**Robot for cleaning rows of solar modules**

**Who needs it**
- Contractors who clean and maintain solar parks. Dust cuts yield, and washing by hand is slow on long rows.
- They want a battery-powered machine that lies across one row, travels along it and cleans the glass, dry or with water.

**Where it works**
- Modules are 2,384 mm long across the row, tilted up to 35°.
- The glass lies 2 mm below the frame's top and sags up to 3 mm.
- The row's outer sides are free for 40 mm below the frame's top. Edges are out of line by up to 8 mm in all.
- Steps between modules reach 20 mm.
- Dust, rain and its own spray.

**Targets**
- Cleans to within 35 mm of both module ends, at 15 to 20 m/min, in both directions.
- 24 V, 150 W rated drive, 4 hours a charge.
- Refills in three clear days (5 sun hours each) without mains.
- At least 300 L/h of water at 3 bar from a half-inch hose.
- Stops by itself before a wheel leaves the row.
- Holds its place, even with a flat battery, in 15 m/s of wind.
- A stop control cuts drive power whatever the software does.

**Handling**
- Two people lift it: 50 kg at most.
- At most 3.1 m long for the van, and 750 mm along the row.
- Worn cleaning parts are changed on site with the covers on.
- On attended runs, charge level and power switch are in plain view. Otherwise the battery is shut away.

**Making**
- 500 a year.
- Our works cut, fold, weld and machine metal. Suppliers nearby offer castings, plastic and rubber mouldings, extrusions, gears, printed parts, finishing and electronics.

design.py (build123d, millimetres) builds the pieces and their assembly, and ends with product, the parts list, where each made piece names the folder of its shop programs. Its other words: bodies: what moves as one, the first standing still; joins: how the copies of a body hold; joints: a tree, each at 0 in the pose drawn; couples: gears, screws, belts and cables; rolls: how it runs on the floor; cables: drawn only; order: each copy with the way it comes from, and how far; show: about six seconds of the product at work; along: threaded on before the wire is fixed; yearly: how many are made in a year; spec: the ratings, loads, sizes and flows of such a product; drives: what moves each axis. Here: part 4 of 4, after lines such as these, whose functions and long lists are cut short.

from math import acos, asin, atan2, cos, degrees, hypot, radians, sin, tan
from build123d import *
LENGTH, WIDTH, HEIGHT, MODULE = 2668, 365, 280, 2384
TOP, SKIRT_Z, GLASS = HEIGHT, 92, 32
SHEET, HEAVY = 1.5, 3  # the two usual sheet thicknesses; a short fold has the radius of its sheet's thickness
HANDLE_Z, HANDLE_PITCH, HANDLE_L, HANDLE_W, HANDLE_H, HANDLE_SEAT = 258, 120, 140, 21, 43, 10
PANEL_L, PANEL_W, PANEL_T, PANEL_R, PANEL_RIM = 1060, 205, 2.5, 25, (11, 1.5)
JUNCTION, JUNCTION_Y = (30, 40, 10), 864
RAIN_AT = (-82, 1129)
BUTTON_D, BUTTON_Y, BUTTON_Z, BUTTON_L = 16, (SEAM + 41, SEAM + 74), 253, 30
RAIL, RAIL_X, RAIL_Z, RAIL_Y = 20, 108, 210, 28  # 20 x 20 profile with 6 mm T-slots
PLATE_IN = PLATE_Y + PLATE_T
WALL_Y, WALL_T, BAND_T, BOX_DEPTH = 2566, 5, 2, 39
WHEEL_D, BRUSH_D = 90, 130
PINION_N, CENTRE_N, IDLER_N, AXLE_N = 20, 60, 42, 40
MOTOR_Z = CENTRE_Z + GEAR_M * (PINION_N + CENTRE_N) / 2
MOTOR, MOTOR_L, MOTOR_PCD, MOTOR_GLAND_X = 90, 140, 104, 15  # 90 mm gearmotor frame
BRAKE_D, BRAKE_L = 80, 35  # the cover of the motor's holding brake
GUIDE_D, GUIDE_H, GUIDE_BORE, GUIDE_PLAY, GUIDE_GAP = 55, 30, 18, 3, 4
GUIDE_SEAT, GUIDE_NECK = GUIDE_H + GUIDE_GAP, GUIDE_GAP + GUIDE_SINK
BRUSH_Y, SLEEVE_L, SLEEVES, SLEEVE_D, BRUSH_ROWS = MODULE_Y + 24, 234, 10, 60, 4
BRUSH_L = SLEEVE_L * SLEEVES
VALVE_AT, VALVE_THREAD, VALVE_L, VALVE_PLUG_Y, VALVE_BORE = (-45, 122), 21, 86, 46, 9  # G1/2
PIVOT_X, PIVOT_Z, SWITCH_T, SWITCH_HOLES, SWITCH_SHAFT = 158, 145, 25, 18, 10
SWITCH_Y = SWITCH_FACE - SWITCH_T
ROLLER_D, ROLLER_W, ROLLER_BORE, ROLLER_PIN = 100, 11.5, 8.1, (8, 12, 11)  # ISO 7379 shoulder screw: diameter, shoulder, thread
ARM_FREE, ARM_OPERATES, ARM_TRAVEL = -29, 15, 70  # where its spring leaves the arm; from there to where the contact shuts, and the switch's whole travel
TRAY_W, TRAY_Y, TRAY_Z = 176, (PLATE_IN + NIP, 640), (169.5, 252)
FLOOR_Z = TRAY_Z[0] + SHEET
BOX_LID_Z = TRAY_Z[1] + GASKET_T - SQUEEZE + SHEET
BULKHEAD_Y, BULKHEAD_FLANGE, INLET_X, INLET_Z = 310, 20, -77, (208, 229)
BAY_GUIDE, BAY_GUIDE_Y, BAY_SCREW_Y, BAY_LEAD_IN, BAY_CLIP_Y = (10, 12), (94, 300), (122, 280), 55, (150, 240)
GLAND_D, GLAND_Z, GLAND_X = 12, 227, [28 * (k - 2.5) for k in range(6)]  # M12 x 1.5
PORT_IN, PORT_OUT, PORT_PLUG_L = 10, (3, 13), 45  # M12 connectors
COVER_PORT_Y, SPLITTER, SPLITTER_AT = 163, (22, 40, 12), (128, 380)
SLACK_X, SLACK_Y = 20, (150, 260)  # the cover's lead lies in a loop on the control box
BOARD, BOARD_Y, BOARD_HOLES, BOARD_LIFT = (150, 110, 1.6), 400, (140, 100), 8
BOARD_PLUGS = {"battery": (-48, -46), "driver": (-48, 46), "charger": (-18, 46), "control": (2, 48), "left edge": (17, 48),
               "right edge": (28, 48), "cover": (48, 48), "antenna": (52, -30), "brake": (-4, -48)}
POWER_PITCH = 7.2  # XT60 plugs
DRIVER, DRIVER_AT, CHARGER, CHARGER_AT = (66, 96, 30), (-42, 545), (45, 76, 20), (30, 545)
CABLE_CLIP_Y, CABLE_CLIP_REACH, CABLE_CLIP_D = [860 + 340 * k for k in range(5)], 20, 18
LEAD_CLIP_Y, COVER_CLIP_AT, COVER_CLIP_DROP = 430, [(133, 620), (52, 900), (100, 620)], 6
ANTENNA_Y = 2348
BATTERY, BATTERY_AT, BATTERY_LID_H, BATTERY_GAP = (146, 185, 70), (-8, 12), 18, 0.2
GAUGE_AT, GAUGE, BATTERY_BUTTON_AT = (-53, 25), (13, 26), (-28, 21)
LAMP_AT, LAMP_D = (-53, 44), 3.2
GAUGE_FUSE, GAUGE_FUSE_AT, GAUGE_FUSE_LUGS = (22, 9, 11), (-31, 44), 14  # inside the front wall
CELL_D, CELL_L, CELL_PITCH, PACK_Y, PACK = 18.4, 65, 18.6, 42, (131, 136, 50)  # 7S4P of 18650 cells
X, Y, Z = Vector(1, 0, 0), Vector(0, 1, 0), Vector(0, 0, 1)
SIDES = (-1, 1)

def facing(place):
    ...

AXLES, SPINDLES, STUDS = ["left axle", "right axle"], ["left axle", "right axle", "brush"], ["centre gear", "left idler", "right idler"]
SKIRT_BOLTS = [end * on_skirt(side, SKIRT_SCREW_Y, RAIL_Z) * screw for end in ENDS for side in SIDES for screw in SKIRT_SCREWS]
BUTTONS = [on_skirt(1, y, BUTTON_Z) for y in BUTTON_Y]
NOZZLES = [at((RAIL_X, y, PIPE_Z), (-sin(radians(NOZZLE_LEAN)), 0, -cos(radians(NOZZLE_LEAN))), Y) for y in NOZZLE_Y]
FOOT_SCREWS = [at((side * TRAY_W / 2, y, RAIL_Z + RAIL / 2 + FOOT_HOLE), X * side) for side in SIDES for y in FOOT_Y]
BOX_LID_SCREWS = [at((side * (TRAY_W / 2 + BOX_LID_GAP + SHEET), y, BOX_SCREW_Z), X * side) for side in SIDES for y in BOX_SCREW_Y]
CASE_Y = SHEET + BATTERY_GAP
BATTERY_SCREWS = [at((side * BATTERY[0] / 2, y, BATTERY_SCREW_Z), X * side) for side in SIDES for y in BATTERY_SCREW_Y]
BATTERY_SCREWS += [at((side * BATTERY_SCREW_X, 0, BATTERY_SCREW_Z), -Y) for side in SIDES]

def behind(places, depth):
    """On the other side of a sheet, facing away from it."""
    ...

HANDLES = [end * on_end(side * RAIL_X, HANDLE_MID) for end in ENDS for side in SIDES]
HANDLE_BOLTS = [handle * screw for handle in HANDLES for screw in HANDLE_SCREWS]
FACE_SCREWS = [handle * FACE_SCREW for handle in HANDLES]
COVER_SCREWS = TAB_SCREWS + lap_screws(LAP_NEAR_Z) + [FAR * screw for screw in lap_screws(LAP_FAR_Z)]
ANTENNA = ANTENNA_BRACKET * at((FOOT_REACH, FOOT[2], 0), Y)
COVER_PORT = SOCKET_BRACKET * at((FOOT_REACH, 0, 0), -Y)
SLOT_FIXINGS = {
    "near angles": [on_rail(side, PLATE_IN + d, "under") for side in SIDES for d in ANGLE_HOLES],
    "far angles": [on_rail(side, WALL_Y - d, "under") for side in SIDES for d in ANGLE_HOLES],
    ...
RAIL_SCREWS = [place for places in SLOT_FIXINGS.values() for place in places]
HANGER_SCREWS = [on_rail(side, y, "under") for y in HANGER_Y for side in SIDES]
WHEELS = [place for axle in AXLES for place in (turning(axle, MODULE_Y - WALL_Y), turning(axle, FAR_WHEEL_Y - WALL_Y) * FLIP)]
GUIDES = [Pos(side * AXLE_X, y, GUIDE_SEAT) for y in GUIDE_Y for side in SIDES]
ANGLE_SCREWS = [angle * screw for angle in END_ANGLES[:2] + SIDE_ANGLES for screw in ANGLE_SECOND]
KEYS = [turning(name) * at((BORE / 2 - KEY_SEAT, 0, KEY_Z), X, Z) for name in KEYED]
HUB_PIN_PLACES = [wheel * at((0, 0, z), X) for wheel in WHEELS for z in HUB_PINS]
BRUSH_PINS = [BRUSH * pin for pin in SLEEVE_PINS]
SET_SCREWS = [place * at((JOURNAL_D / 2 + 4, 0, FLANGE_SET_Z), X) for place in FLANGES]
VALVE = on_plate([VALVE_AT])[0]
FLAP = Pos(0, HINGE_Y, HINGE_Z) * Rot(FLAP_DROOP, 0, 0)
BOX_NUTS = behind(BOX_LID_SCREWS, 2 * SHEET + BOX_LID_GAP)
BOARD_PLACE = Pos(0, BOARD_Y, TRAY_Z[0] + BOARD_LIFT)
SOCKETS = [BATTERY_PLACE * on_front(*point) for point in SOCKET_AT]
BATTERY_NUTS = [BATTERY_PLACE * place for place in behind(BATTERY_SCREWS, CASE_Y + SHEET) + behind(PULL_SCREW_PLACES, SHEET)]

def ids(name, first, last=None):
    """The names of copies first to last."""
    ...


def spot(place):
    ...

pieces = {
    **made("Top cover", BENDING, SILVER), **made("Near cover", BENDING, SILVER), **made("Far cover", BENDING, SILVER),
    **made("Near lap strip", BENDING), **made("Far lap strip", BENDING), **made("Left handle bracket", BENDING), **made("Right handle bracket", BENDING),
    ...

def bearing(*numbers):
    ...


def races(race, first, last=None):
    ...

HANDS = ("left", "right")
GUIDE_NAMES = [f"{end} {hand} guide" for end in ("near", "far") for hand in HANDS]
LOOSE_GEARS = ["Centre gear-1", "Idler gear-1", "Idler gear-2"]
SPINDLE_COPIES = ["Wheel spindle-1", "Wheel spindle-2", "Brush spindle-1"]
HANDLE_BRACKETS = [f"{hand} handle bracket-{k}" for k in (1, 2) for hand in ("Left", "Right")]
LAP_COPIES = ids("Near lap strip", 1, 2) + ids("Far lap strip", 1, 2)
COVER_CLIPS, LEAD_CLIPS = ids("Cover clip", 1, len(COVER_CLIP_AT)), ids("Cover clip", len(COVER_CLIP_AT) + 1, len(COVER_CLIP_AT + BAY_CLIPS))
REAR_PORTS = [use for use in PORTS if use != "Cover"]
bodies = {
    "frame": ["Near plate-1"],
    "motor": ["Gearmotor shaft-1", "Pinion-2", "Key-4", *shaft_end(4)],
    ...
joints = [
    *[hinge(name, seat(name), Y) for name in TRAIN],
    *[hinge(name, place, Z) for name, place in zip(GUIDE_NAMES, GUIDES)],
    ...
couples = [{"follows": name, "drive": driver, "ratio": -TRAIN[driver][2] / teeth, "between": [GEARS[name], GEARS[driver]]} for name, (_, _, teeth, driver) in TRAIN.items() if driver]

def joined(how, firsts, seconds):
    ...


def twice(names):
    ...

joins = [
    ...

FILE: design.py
    *joined("press", ids("Battery nut", 1, len(BATTERY_NUTS)), "Battery case-1"),
    # A ring that turns has a press fit (k5, P6); one that stands has a push fit (h6, H7) and is clamped endwise. Shafts and H7 seats are drawn at nominal size
    # The outer ring in the brush block is the one that floats; it is greased.
    *joined("press", races("outer", 1, 20), twice(ids("Bearing housing", 1, 3) + LOOSE_GEARS + ids("Guide wheel", 1, 4))),
    *joined("press", races("inner", 1, 21), twice(SPINDLE_COPIES + ids("Idler stud", 1, 3) + ids("Guide axle", 1, 4)) + ["Brush stub-1"]),
    *joined("snap", ids("Circlip", 1, 4), ids("Guide wheel", 1, 4)),
    # Seals and spring pins are sold oversize, and are drawn as they sit
    *joined("press", ids("Shaft seal", 1, 3), ids("Bearing cap", 1, 3)),
    *joined("press", ids("Hub pin", 1, 8), twice(ids("Wheel hub", 1, 4))), *joined("press", ids("Stop pin", 1, 4), twice(ids("Rail", 1, 2))),
    *joined("press", ids("Brush pin", 1, SLEEVES), "Brush core-1"),
    *joined("overmould", ids("Tyre", 1, 4), ids("Wheel rim", 1, 4)),
    *joined("clamp", ids("Nozzle", 1, 8), "Spray pipe-1"),
    ["Pipe nut-1", "Spray pipe-1", "press"],  # the O-ring seals; the nut's toothed ring, drawn as part of it, is pushed over the pipe and holds the water's 34 N
    ["Pipe cap-1", "Spray pipe-1", "crimp"],  # a ferrule, drawn as part of the cap, is swaged on the pipe as the cap is tightened
    *joined("snap", ids("Pipe clip", 1, 4), "Spray pipe-1")]


# ---------------------------------------------------------------- order of assembly
def put(names, way=None, travel=60):
    names = [names] if isinstance(names, str) else names
    return {"put": names} if way is None else {"put": names, "from": spot(way), "travel": travel}


def led(name, *moves):
    return {"put": [name], "path": [spot(move) for move in moves]}


def driven(name, places, first=1, travel=40):
    """Steps for screws, nuts and pins, each along its own axis."""
    ways = {}
    for k, place in enumerate(places, first):
        ways.setdefault(tuple(spot(facing(place))), []).append(f"{name}-{k}")
    return [put(names, way, travel) for way, names in ways.items()]


def rail_screws(what, pick=slice(None)):
    places = SLOT_FIXINGS[what][pick]
    return driven("Rail screw", places, [place is places[0] for place in RAIL_SCREWS].index(True) + 1, 15)


def group(name, *steps):
    return {"group": name, "steps": list(steps)}


def guide_unit(k):
    return group(f"guide {k}", put(f"Guide wheel-{k}"), put(bearing(11 + 2 * k), Z), put(bearing(12 + 2 * k), Z), put(f"Circlip-{k}", Z), put(f"Guide axle-{k}", Z),
                 put(f"End washer-{8 + k}", -Z), put(f"Guide axle screw-{k}", -Z), put(f"Guide bracket-{k}", Z), put(f"Guide washer-{k}", Z), put(f"Guide axle nut-{k}", Z))


def wheel_unit(k):
    inboard = facing(WHEELS[k - 1])
    return group(f"wheel {k}", put(f"Wheel rim-{k}"), put(f"Tyre-{k}", inboard), put(f"Wheel hub-{k}", inboard), put(ids("Wheel screw", 6 * k - 5, 6 * k), inboard))


def axle_unit(k):
    return group(f"axle {k}", put(f"Drive shaft-{k}"), put(f"@wheel {2 * k - 1}", -Y, 160), put(f"@wheel {2 * k}", Y),
                 *driven("Hub pin", HUB_PIN_PLACES[4 * k - 4:4 * k - 2], 4 * k - 3), *driven("Hub pin", HUB_PIN_PLACES[4 * k - 1:4 * k], 4 * k))


def sensor_unit(k):
    return group(f"sensor {k}", put([f"Edge switch-{k}", f"Switch arm-{k}"]), put(f"Switch bracket-{k}", Y), put(ids("Switch screw", 2 * k - 1, 2 * k), Y),
                 put(ids("Switch nut", 2 * k - 1, 2 * k), -Y), put(f"Sensor lever-{k}", Y),
                 put(ids("Lever screw", 2 * k - 1, 2 * k), Y), put(f"Sensor roller-{k}", -Y), put(f"Roller pin-{k}", -Y), put(f"Roller nut-{k}", Y))


def with_nuts(name, host, nut, places, first):
    return group(name, put(host), *driven(nut, places, first, 10))


COVER_NUTS = behind(COVER_SCREWS, 0)
order = [
    *[guide_unit(k) for k in (1, 2, 3, 4)], *[wheel_unit(k) for k in (1, 2, 3, 4)], axle_unit(1), axle_unit(2), sensor_unit(1), sensor_unit(2),
    *[group(name, put(gear), put(bearing(7 + 2 * k), Y), put(bearing(8 + 2 * k), Y)) for k, (name, gear) in enumerate(zip(STUDS, LOOSE_GEARS))],
    group("retainer", put("Brush retainer-1"), put("Retainer pad-1", -Y)),
    group("lid", put("Gearbox lid-1"), put("Lid rim-1", -Y), put("Lid gasket-1", -Y), put("End washer-13", Y), put("@retainer", Y), put("Retainer screw-1", Y), put("Retainer nut-1", -Y)),
    *[group(f"cap {k}", put(f"Bearing cap-{k}"), put(f"Shaft seal-{k}", Y), put(f"Cap O-ring-{k}", Y)) for k in (1, 2, 3)],
    group("gearbox", put("Gearbox wall-1"), put(ids("Rail tunnel", 1, 2), Y), put("Gearbox band-1", Y),
          put(ids("Idler stud", 1, 3) + ids("Lid post", 1, 4), Y), put(ids("End washer", 5, 7), -Y), put(ids("End screw", 5, 7) + ids("Post screw", 1, 4), -Y),
          put(["Vent plug-1", "Sealing washer-5", *ids("Wall O-ring", 1, 4)], -Y), put("Drain screw-1", -Y),
          put(ids("Bearing housing", 1, 3), -Y), put(bearing(1, 3, 5), -Y), put([f"Inner spacer-{k}" for k in (1, 3, 5)] + ids("Outer spacer", 1, 3), -Y), put(bearing(2, 4, 6), -Y),
          put(SPINDLE_COPIES, -Y, 80), *[put(f"@cap {k}", -Y, 80) for k in (1, 2, 3)], put(ids("Housing screw", 1, 9), -Y),
          put([f"Inner spacer-{k}" for k in (2, 4, 6)], Y), put(["Gearmotor-1", "Gearmotor shaft-1"], -Y), put(ids("Sealing washer", 1, 4), Y), put(ids("Motor screw", 1, 4), Y),
          *[led(f"Key-{k}", facing(place) * 6, Y * 40) for k, place in enumerate(KEYS, 1)],
          put(ids("Pinion", 1, 2) + ids("Axle gear", 1, 2), Y), put(ids("End washer", 1, 4), Y), put(ids("End screw", 1, 4), Y),
          *[put(f"@{name}", Y) for name in STUDS], put(ids("Stud sleeve", 1, 3), Y), put("@lid", Y), put(ids("Lid screw", 1, 7), Y),
          put("@guide 3", -Z, 80), put("@guide 4", -Z, 80), put(ids("Guide bracket screw", 1, 4), -Y)),
    group("brush", put("Brush core-1"),
          *[put(f"Bristle sleeve-{SLEEVES // 2 + k * side + (side > 0)}", Y * side, BRUSH_L / 2 - k * SLEEVE_L + 10) for side in SIDES for k in range(SLEEVES // 2)],
          put("Brush plug-1", -Y), put("Brush plug-2", Y), *driven("Brush pin", BRUSH_PINS, 1, 100), put("Brush stub-1", -Y), put("Brush socket-1", Y),
          put(ids("Stub screw", 1, 4), -Y), put(ids("Stub screw", 5, 8), Y), put("Brush block-1", -Y, 80), put(bearing(21), -Y)),
    *[group(f"hanger {k}", put(f"Hood hanger-{k}"), put(ids("Hood nut", 2 * k - 1, 2 * k), Z)) for k in range(1, 6)],
    group("pipe", put("Spray pipe-1"), put(ids("Nozzle", 1, 8), Y, 2200), put("Pipe cap-1", Y), put("Pipe nut-1", -Y), put("Pipe seal-1", -Y)),
    group("box lid", put("Control lid-1"), put("Box gasket-1", -Z), put("Lid latch-1", Z)),
    group("control box", put("Control tray-1"), put("Bulkhead-1", Z, 100), put(ids("Standoff", 1, 4) + ids("Unit nut", 1, 4), -Z),
          *driven("Foot nut", behind(FOOT_SCREWS, 0), 1, 10), *driven("Box nut", BOX_NUTS, 1, 10), put("Pot magnet-1", -Y), put("Magnet screw-1", Y),
          put([*[f"{use} socket-1" for use in REAR_PORTS], *ids("Cable gland", 1, 4)], Y), put(ids("Gland nut", 1, 8), -Y, 14),
          put(ids("Bay guide", 1, 2), -Y, 220), put(ids("Bay screw", 1, 4), -Z), put(LEAD_CLIPS, X, 20),
          put(["Control board-1", "Motor driver-1", "Solar charger-1"], Z, 100), put(ids("Board screw", 1, 4) + ids("Unit screw", 1, 4), Z, 100),
          put(ids("Box foot", 1, 2), -X), put(ids("Box foot", 3, 4), X), *driven("Foot screw", FOOT_SCREWS), put("@box lid", Z), *driven("Box screw", BOX_LID_SCREWS)),
    group("flap", put("Flap-1"), put("Latch keeper-1", -Plane(FLAP).y_dir)),
    *[with_nuts(f"lap {k}", name, "Cover nut", COVER_NUTS[8 + 2 * k:10 + 2 * k], 9 + 2 * k) for k, name in enumerate(LAP_COPIES)],

    group("cover", put("Top cover-1"), *driven("Cover nut", COVER_NUTS[:8], 1, 10), put(ids("Thumb collar", 1, 2) + ids("Thumb screw", 1, 2), -Z),
          put("Solar panel-1", Z), put("Rain sensor-1", Z), put("Rain sensor nut-1", -Z),
          put(["Start button-1", "Stop button-1"], facing(BUTTONS[0])), put(ids("Button nut", 1, 2), -facing(BUTTONS[0])), put([*COVER_CLIPS, "Splitter-1"], -Z),
          *[put(name, -facing(SKIRT_BOLTS[2 * k])) for k in range(4) for name in (f"@lap {k}", f"Skirt shoe-{k + 1}")]),
    *[group(f"bracket {k}", put(name), put([*ids("Handle nut", 1 + 2 * k, 2 + 2 * k), f"Face nut-{k + 1}"], -facing(HANDLES[k]), 10)) for k, name in enumerate(HANDLE_BRACKETS)],
    group("battery lid", put("Battery lid-1"), put(["Battery pad-2", "Battery gasket-1"], -Z)),
    group("battery", put("Battery case-1"), *driven("Battery nut", BATTERY_NUTS, 1, 10), put(ids("Floor nut", 1, 2), Z, 80),
          put("Strike disc-1", Y), {"put": ids("Corner bead", 1, 4), "in_place": "poured"},
          put(["Charge gauge-1", "Gauge lamp-1", "Battery switch-1", "Plus socket-1", "Minus socket-1"], -Y), put(["Button nut-3", *ids("Gland nut", 9, 10)], Y, 35), put("Gauge fuse-1", Y, 35),
          put(["Pull plate-1", "Pull bail-1"], -Y), put(ids("Battery screw", 7, 10), -Y), put("Battery pad-1", Z, 80), put("Cell pack-1", Z, 80), put("@battery lid", Z),
          *driven("Battery screw", BATTERY_SCREWS)),
    # The frame.
    put(ids("Rail", 1, 2)), put(ids("Slot nut", 1, len(RAIL_SCREWS + HANGER_SCREWS)), -Y, LENGTH), put(ids("Stop pin", 1, 4), Z), put("Near plate-1", -Y, 100),
    put(ids("Corner bracket", 1, 4), -Z), *rail_screws("near angles"), *rail_screws("far angles"), put(ids("Angle screw", 1, 4), Y, 60),
    put([f"Corner bracket-{k}" for k in (5, 8)], -X), put([f"Corner bracket-{k}" for k in (6, 7)], X), *rail_screws("side angles"),
    put([f"Outrigger-{k}" for k in (1, 4)], -X), put([f"Outrigger-{k}" for k in (2, 3)], X), *driven("Angle screw", ANGLE_SCREWS[4:], 5),
    put("@guide 1", -Z, 80), put("@guide 2", -Z, 80), put(ids("Guide bolt", 1, 4), Y), put(ids("Guide nut", 1, 4), -Y),
    # Hood and water.
    *[put(f"@hanger {k}", -Z) for k in range(1, 6)], put(ids("Hanger screw", 1, 10), -Z), put("Hood-1", -Z, 100), put(ids("Hood screw", 1, 10), -Z, 100),
    put(ids("Pipe clip", 1, 4), -Z), *rail_screws("pipe clips"), put("@pipe", -Z, 200), put("Valve nut-1", -X, 150), put(["Water valve-1", "Valve lever-1"], -Y),
    # Electrics.
    put("@control box", Z, 120), *rail_screws("feet"), put(ids("Cable clip", 1, 6), Z), *rail_screws("cable clips"),
    put("Antenna bracket-1", Z), *rail_screws("antenna"), put("Antenna-1", Y, 20), put("Antenna nut-1", -Y, 20),
    put("Socket bracket-1", X), *rail_screws("socket"), put("Cover socket-1", -Y, 20), put("Gland nut-11", Y, 14), put([f"{use} plug-1" for use in REAR_PORTS], Y, 20),
    put("@sensor 1", -X, 120), put("@sensor 2", X, 120), put(ids("Bracket screw", 1, 4), Y),
    # The drive.
    led("@axle 1", Y * 80, Z * -200), led("@axle 2", Y * 80, Z * -200), put("@gearbox", Y, 250),
    *[led(f"Wall screw-{k}", Y * -50, X * side * 150) for k, side in enumerate((-1, -1, 1, 1), 1)],
    # These two are squeezed in with a pin press that grips the hub, so that the bearings take no load.
    put("Hub pin-3", -facing(HUB_PIN_PLACES[2])), put("Hub pin-7", facing(HUB_PIN_PLACES[6])),
    put(ids("Flange bearing", 1, 2) + ids("Flange bearing ring", 1, 2), -Y), put(ids("Flange screw", 1, 4), -Y), *driven("Set screw", SET_SCREWS, 1, 10),
    # Flap, covers and battery.
    put(ids("Hinge base", 1, 2) + ids("Hinge leaf", 1, 2), -Y), put(["Latch base-1", "Latch lever-1", "Latch bail-1"], -Y), put(ids("Fitting screw", 1, 6), -Y),
    put("@flap", facing(FLAP)), put(ids("Flap screw", 1, 4), facing(FLAP)),
    *[put(f"@bracket {k}", Y * (1 if k > 1 else -1)) for k in range(4)], *rail_screws("handles"),
    put("Near cover-1", -Y, 240), put("Far cover-1", Y, 240), *driven("Face screw", FACE_SCREWS), *driven("Handle", HANDLES), *driven("Handle screw", HANDLE_BOLTS, 1, 60),
    # The top cover is plugged in while it hangs over the frame, and lowered between the end covers on to the outriggers.
    # In service its skirt and cover screws, all outside, come out, and it lifts straight off alone; end covers and handles stay on the rails.
    put("Cover plug-1", -Y, 20), put("@cover", Z, 200), *driven("Skirt screw", SKIRT_BOLTS), *driven("Cover screw", COVER_SCREWS),
    # The brush goes in last, from below, as it does in service.
    put("@brush", -Z, 200), put("Socket screw-1", -Z), put(ids("Block screw", 1, 4), -Y), put("End washer-8", -Y), put("End screw-8", -Y), put("Bearing plug-1", -Y),
    # The battery is set on the thumb screws' pilot points. They are tightened through the end window with the flap half lowered, before it is plugged in.
    put("@battery", Z, 80), put(["Plus plug-1", "Minus plug-1"], -Y)]


# ---------------------------------------------------------------- wiring
def lead(diameter, finish, *corners):
    """A cable on the frame along straight runs, bent at a little over three diameters."""
    points = [Vector(corner) for corner in corners]
    ways = [(b - a).normalized() for a, b in zip(points, points[1:])]
    through = [(points[0], ways[0])]
    for point, before, after in zip(points[1:], ways, ways[1:]):
        back = max(3.3 * diameter * tan(radians(before.get_angle(after)) / 2), 3)
        through += [(point - before * back, before), (point + after * back, after)]
    through.append((points[-1], ways[-1]))
    return {"d": diameter, "finish": finish, "through": [["frame", spot(point), spot(way)] for point, way in through]}


def plug_at(name, height=0):
    return (BOARD_PLACE * Pos(*BOARD_PLUGS[name], BOARD[2] + height)).position


def to_outlet(k):
    """Inside the box, to the back of a socket."""
    return [(GLAND_X[k], TRAY_Y[1] - 40, GLAND_Z), (GLAND_X[k], TRAY_Y[1] - PORT_IN, GLAND_Z)]


def from_outlet(k):
    """Outside the box, from the end of a plug."""
    return [(GLAND_X[k], TRAY_Y[1] + PORT_PLUG_L + run, GLAND_Z) for run in (0, 20)]


def from_board(name, k, over=0):
    """Up from a plug on the board, and over any cables that it crosses."""
    start = plug_at(name)
    return [start, (start.X, start.Y, GLAND_Z + over), (start.X, start.Y + 50, GLAND_Z + over), *to_outlet(k)]


def along_rail(k):
    """One of five places in the bundle that the clips hold."""
    x = CABLE_CLIP_REACH - RAIL_X + 5.2 * cos(radians(180 - 72 * k))
    z = RAIL_Z + RAIL / 2 + CABLE_CLIP_D / 2 + 1.5 + 5.2 * sin(radians(180 - 72 * k))
    return [(x, CABLE_CLIP_Y[0] - 40, z), (x, CABLE_CLIP_Y[-1] + 25, z)]


def motor_leads(diameter, k, side):
    top, end = (max(GLAND_X[k], DRIVER_AT[0] - DRIVER[0] / 2 + 5), DRIVER_AT[1] + DRIVER[1] / 2 - 20), WALL_Y - MOTOR_L - BRAKE_L - 14
    return [lead(diameter, CORD, (*top, FLOOR_Z + DRIVER[2]), (*top, GLAND_Z), *to_outlet(k)),
            lead(diameter, CORD, *from_outlet(k), *along_rail(k), (side * MOTOR_GLAND_X, end - 40, MOTOR_Z), (side * MOTOR_GLAND_X, end, MOTOR_Z))]


def switch_leads(k, side):
    x, y, z = side * (MOTOR / 2 + 12), SWITCH_Y + SWITCH_T / 2, PIVOT_Z + 40
    return [lead(3, CORD, *from_board(f"{HANDS[k - 2]} edge", k)),
            lead(4.5, CORD, *from_outlet(k), *along_rail(6 - k), (x, y - 110, z), (x, y, z), (x, y, PIVOT_Z), (side * (RAIL_X - 36), y, PIVOT_Z))]


def battery_lead(k, finish, swing, low):
    """In the bay it is clipped to the left wall, clear of the battery and its screws."""
    start, z, end = (SOCKETS[k] * Pos(0, 0, 17)).position, INLET_Z[k], plug_at("battery") + X * POWER_PITCH * (k - 0.5)
    wall = SHEET + COVER_CLIP_DROP - TRAY_W / 2
    return lead(4, finish, start, start - Y * 14, (swing, -44 + 7 * k, 270), (swing - 4, -40 + 5 * k, low), (-30, 10, low), (INLET_X, 60, z), (INLET_X, PLATE_IN + 8, z),
                (wall, BAY_CLIP_Y[0] - 20, z), (wall, BULKHEAD_Y - 38, z), (INLET_X, BULKHEAD_Y - 12, z), (INLET_X, BULKHEAD_Y + 40, z), (end.X, end.Y, z), end)


def through_clips(*numbers):
    """Along y through clips under the cover, in the order given."""
    (x, first), (_, last) = COVER_CLIP_AT[numbers[0]], COVER_CLIP_AT[numbers[-1]]
    way = -1 if last < first else 1
    return [(x, y, TOP - SHEET - COVER_CLIP_DROP) for y in (first - 30 * way, last + 30 * way)]


def at_splitter(side, end, run=0):
    """At one of its four outlets, or run in front of it."""
    return SPLITTER_AT[0] + side * 5, SPLITTER_AT[1] + end * (SPLITTER[1] / 2 + run), TOP - SHEET - COVER_CLIP_DROP


def in_battery(diameter, finish, *corners):
    return lead(diameter, finish, *[Vector(*BATTERY_AT, TOP) + Vector(corner) for corner in corners])


def gauge_leads():
    """Gauge and lamp hang on the battery switch's output, through a fuse of their own. The lead to that fuse is as thick as the main ones."""
    (x, z), lugs, back, bend = GAUGE_FUSE_AT, CASE_Y + SHEET + GAUGE_FUSE[2], CASE_Y + 14, CASE_Y + 23
    feed, fused, switch = x + GAUGE_FUSE_LUGS / 2, x - GAUGE_FUSE_LUGS / 2, CASE_Y + BUTTON_L
    (gauge_x, gauge_z), (lamp_x, lamp_z), (switch_x, switch_z) = GAUGE_AT, LAMP_AT, BATTERY_BUTTON_AT
    return [in_battery(3.5, RED, (feed, switch - 2, switch_z + 4.5), (feed, switch - 2, z), (feed, lugs, z)),
            in_battery(1.5, RED, (fused, lugs, z), (fused, bend, z), (gauge_x, bend, gauge_z + 4), (gauge_x, back, gauge_z + 4)),
            in_battery(1, RED, (fused - 1.5, lugs, z), (fused - 1.5, bend - 3, z), (lamp_x + 0.6, bend - 3, lamp_z), (lamp_x + 0.6, back, lamp_z)),
            in_battery(1.5, CORD, (gauge_x, PACK_Y, gauge_z - 4), (gauge_x, back, gauge_z - 4)),
            in_battery(1, CORD, (lamp_x - 0.6, PACK_Y, lamp_z), (lamp_x - 0.6, back, lamp_z)),
            in_battery(1, CORD, (switch_x, PACK_Y, switch_z - 4), (switch_x, switch, switch_z - 4))]  # the return of the switch's own lamp


def to_unit(diameter, finish, plug, shift, unit_at, size, x):
    start, y, z = plug_at(plug) + X * shift, unit_at[1] - size[1] / 2 + 20, FLOOR_Z + size[2] + 4.5 * diameter
    return lead(diameter, finish, start, (start.X, start.Y, z), (x, y, z), (x, y, FLOOR_Z + size[2]))


CORD, RED = "black rubber", "#b5202c plastic"
STOP_BACK, START_BACK = [(place * Pos(0, 0, -BUTTON_L)).position for place in reversed(BUTTONS)]
PORT_BACK, PLUG_END = [(COVER_PORT * Pos(0, 0, z)).position for z in (-PORT_IN, PORT_PLUG_L)]
LEAD_RUN = (RAIL_X + CABLE_CLIP_REACH, RAIL_Z + RAIL / 2 + CABLE_CLIP_D / 2 + 1.5)
# 24 V, 15 A: pack with its own fuse, battery switch, two unlike sockets, red and black 2.5 mm2 leads through glands, XT60 plug on the board, 15 A fuse.
# 24 V, 0.3 A in the battery: from the switch's output through a resettable fuse to the gauge and its lamp, which are dark with the battery off.
# 24 V, 15 A to the motor driver: through the board's relay, which shuts once a 47 ohm resistor has charged the driver. The driver feeds the motor by the phase cable and reads it by the Hall cable.
# 24 V, 1 A from the pack through a diode, so that a reversed supply starts nothing. Through the stop button it feeds the relay's coil, the pre-charge, the driver's enable input and the brake.
# 24 V, 0.3 A to the motor's brake: from a transistor on the board through two more cores of the Hall cable; once it is lifted, it is held at half the voltage. Without current it holds.
# When an edge switch opens, the controller sets the driver's brake input, which shorts the motor within 5 ms, and lets the brake fall.
# The controller reads that line and the driver's supply. After a stop it waits for the start button, and it refuses to start if the relay has stuck.
# 5 V, 1 A and 3.3 V, 0.6 A: made on the board for its controller, from the pack or the charger, each through a diode. The edge switches, rain sensor and start button each have a clamped input; the antenna has a coaxial cable.
# 18 V, 1.5 A from the panel through the board to the charger, which charges the pack at 0.9 A through a transistor. When the pack has cut itself off, the sun wakes the controller,
# which turns that transistor on in short pulses until the pack answers, and then charges it. It starts no run without the charge to come back, and sleeps between runs.
# The relay's signal holds that transistor off, so with the battery off or out the panel can't drive the motor.
# Motor and edge switches unplug at the box's rear wall. Panel, rain sensor and buttons share one plug, whose slack lets the cover be lifted clear.
cables = [
    battery_lead(0, RED, 14, 214), battery_lead(1, CORD, 4, 224),
    in_battery(3.5, RED, (BATTERY_BUTTON_AT[0], PACK_Y, BATTERY_BUTTON_AT[1]), (BATTERY_BUTTON_AT[0], CASE_Y + BUTTON_L, BATTERY_BUTTON_AT[1])),
    in_battery(3.5, RED, (-22, CASE_Y + BUTTON_L - 2, 21), (-6, 32, 37), (-6, CASE_Y + 14, 37)),
    in_battery(3.5, CORD, (-6, PACK_Y, 15), (-6, CASE_Y + 14, 15)),
    *gauge_leads(),
    to_unit(3.5, RED, "driver", -POWER_PITCH / 2, DRIVER_AT, DRIVER, -62), to_unit(3.5, CORD, "driver", POWER_PITCH / 2, DRIVER_AT, DRIVER, -46),
    to_unit(4, CORD, "control", 0, DRIVER_AT, DRIVER, -22), to_unit(5, CORD, "charger", 0, CHARGER_AT, CHARGER, CHARGER_AT[0]),
    *motor_leads(6.5, 0, -1), *motor_leads(5, 1, 1), *switch_leads(2, -1), *switch_leads(3, 1),
    lead(3, CORD, *from_board("brake", 1, 14)[:3], *[Vector(point) + Z * 4 for point in to_outlet(1)]),
    lead(3, CORD, *from_board("antenna", 4, 14)[:-1], from_outlet(4)[1], *along_rail(2),
         (RAIL_X - 20, ANTENNA_Y - 55, ANTENNA.position.Z), (RAIL_X, ANTENNA_Y - 25, ANTENNA.position.Z), ANTENNA.position - Y * 10),
    lead(5.5, CORD, *from_board("cover", 5)[:-1], from_outlet(5)[0], (LEAD_RUN[0], from_outlet(5)[0][1], LEAD_RUN[1]), (LEAD_RUN[0], LEAD_CLIP_Y - 40, LEAD_RUN[1]),
         (PORT_BACK.X - 8, PORT_BACK.Y + 130, RAIL_Z + 38), PORT_BACK + Y * 19 + Z * 38, PORT_BACK + Y * 19, PORT_BACK),
    lead(5.5, CORD, PLUG_END, PLUG_END - Y * 19, (PLUG_END.X, PLUG_END.Y - 19, TOP - 12), *[(SLACK_X, y, BOX_LID_Z + 4) for y in SLACK_Y], at_splitter(-1, -1, 40), at_splitter(-1, -1)),
    lead(5, CORD, at_splitter(-1, 1), at_splitter(-1, 1, 30), *through_clips(2), (0, JUNCTION_Y - 60, TOP - 7), (0, JUNCTION_Y - JUNCTION[1] / 2, TOP - 7)),
    lead(4, CORD, at_splitter(1, 1), *through_clips(0)[1:], *through_clips(1), (RAIN_AT[0], RAIN_AT[1] - 60, 252), (*RAIN_AT, 252), (*RAIN_AT, TOP + PANEL_T - 12)),
    lead(4, CORD, at_splitter(1, -1), at_splitter(1, -1, 20), (STOP_BACK.X - 15, STOP_BACK.Y + 30, STOP_BACK.Z), STOP_BACK - X * 15, STOP_BACK),
    lead(2.5, CORD, START_BACK, START_BACK - X * 12, STOP_BACK - X * 12 - Y * 3, STOP_BACK - Y * 3)]

RUN, ARM_DROP = 400, ARM_FREE + ARM_OPERATES - 1
MOTOR_TURN, GUIDE_TURN, ROLLER_TURN = degrees(RUN / (WHEEL_D / 2)) * -AXLE_N / PINION_N, degrees(RUN / (GUIDE_D / 2)), degrees(RUN / (ROLLER_D / 2))


def run_to(share):
    guides = {name: share * GUIDE_TURN * (1 if k < 2 else -1) for k, name in enumerate(GUIDE_NAMES)}
    return {"motor": share * MOTOR_TURN, **guides, **{f"{hand} sensor roller": share * ROLLER_TURN for hand in HANDS}}


product = {
    "name": "Solar panel cleaning robot", "yearly": 500, "pieces": pieces, "bodies": bodies, "joins": joins, "joints": joints, "couples": couples,
    "drives": [{"joint": "motor", "by": ["Gearmotor-1", "Gearmotor shaft-1"], "rated": 7.7, "peak": 15, "speed": 900, "brake": True}],
    # It runs on the module's top, not on the floor
    "rolls": {"along": [1, 0, 0], "wheels": [["left axle", "Tyre-1", "Tyre-2"], ["right axle", "Tyre-3", "Tyre-4"]], "driven_by": "left axle"},
    "cables": cables, "order": order,
    "show": [{"move": {"right sensor arm": 20}, "seconds": 0.3}, {"move": {"right sensor arm": 0}, "seconds": 0.3}, {"move": run_to(1), "seconds": 2, "steady": True},
             {"move": {"right sensor arm": ARM_DROP}, "seconds": 0.4}, {"move": {"right sensor arm": 0}, "seconds": 0.3}, {"move": run_to(0), "seconds": 2, "steady": True},
             {"move": {"left sensor arm": ARM_DROP}, "seconds": 0.4}, {"move": {"left sensor arm": 0}, "seconds": 0.3}],
    "spec": {"grams": 40000, "volts": 24, "watts": 150, "run_hours": 4,
             # 150 W is the motor's rating. Ordinary sweeping drags 1.5 N m at the brush and takes about 57 W with the brake's 2 W, so the 240 Wh last 4.2 hours.
             # The brush's drag in caked dirt, and the axles' torque at a 20 mm step.
             "work": [{"drive": "motor", "by": "motor", "out": out, "travel": travel, "newtons": torque, "rated": 7700} for out, travel, torque in (("brush", 360, 3000), ("left axle", 180, 11200))],
             # A jerk on a handle and a knock on an upper guide wheel (three times their share of the weight), a jammed brush, and the water.
             "loads": [{"on": "Handle-3", "newtons": 300, "way": [0, 0, 1], "at": spot(HANDLES[2] * Pos(0, 0, HANDLE_H - 6))},
                       {"on": "Guide wheel-3", "newtons": 300, "way": [0, 1, 0], "at": spot(GUIDES[2] * Pos(0, -GUIDE_D / 2, GUIDE_H / 2 - GUIDE_SEAT))},
                       {"joint": "brush", "newton_metres": 15}, {"in": "Spray pipe-1", "bar": 3}],
             "flows": [{"of": "water", "bar": 3, "in": spot(VALVE * Pos(0, 0, VALVE_L - 2)), "out": spot(NOZZLES[-1] * Pos(0, 0, 22)), "open": {"valve": 0}, "shut": {"valve": 90}, "bore": 3}]}}
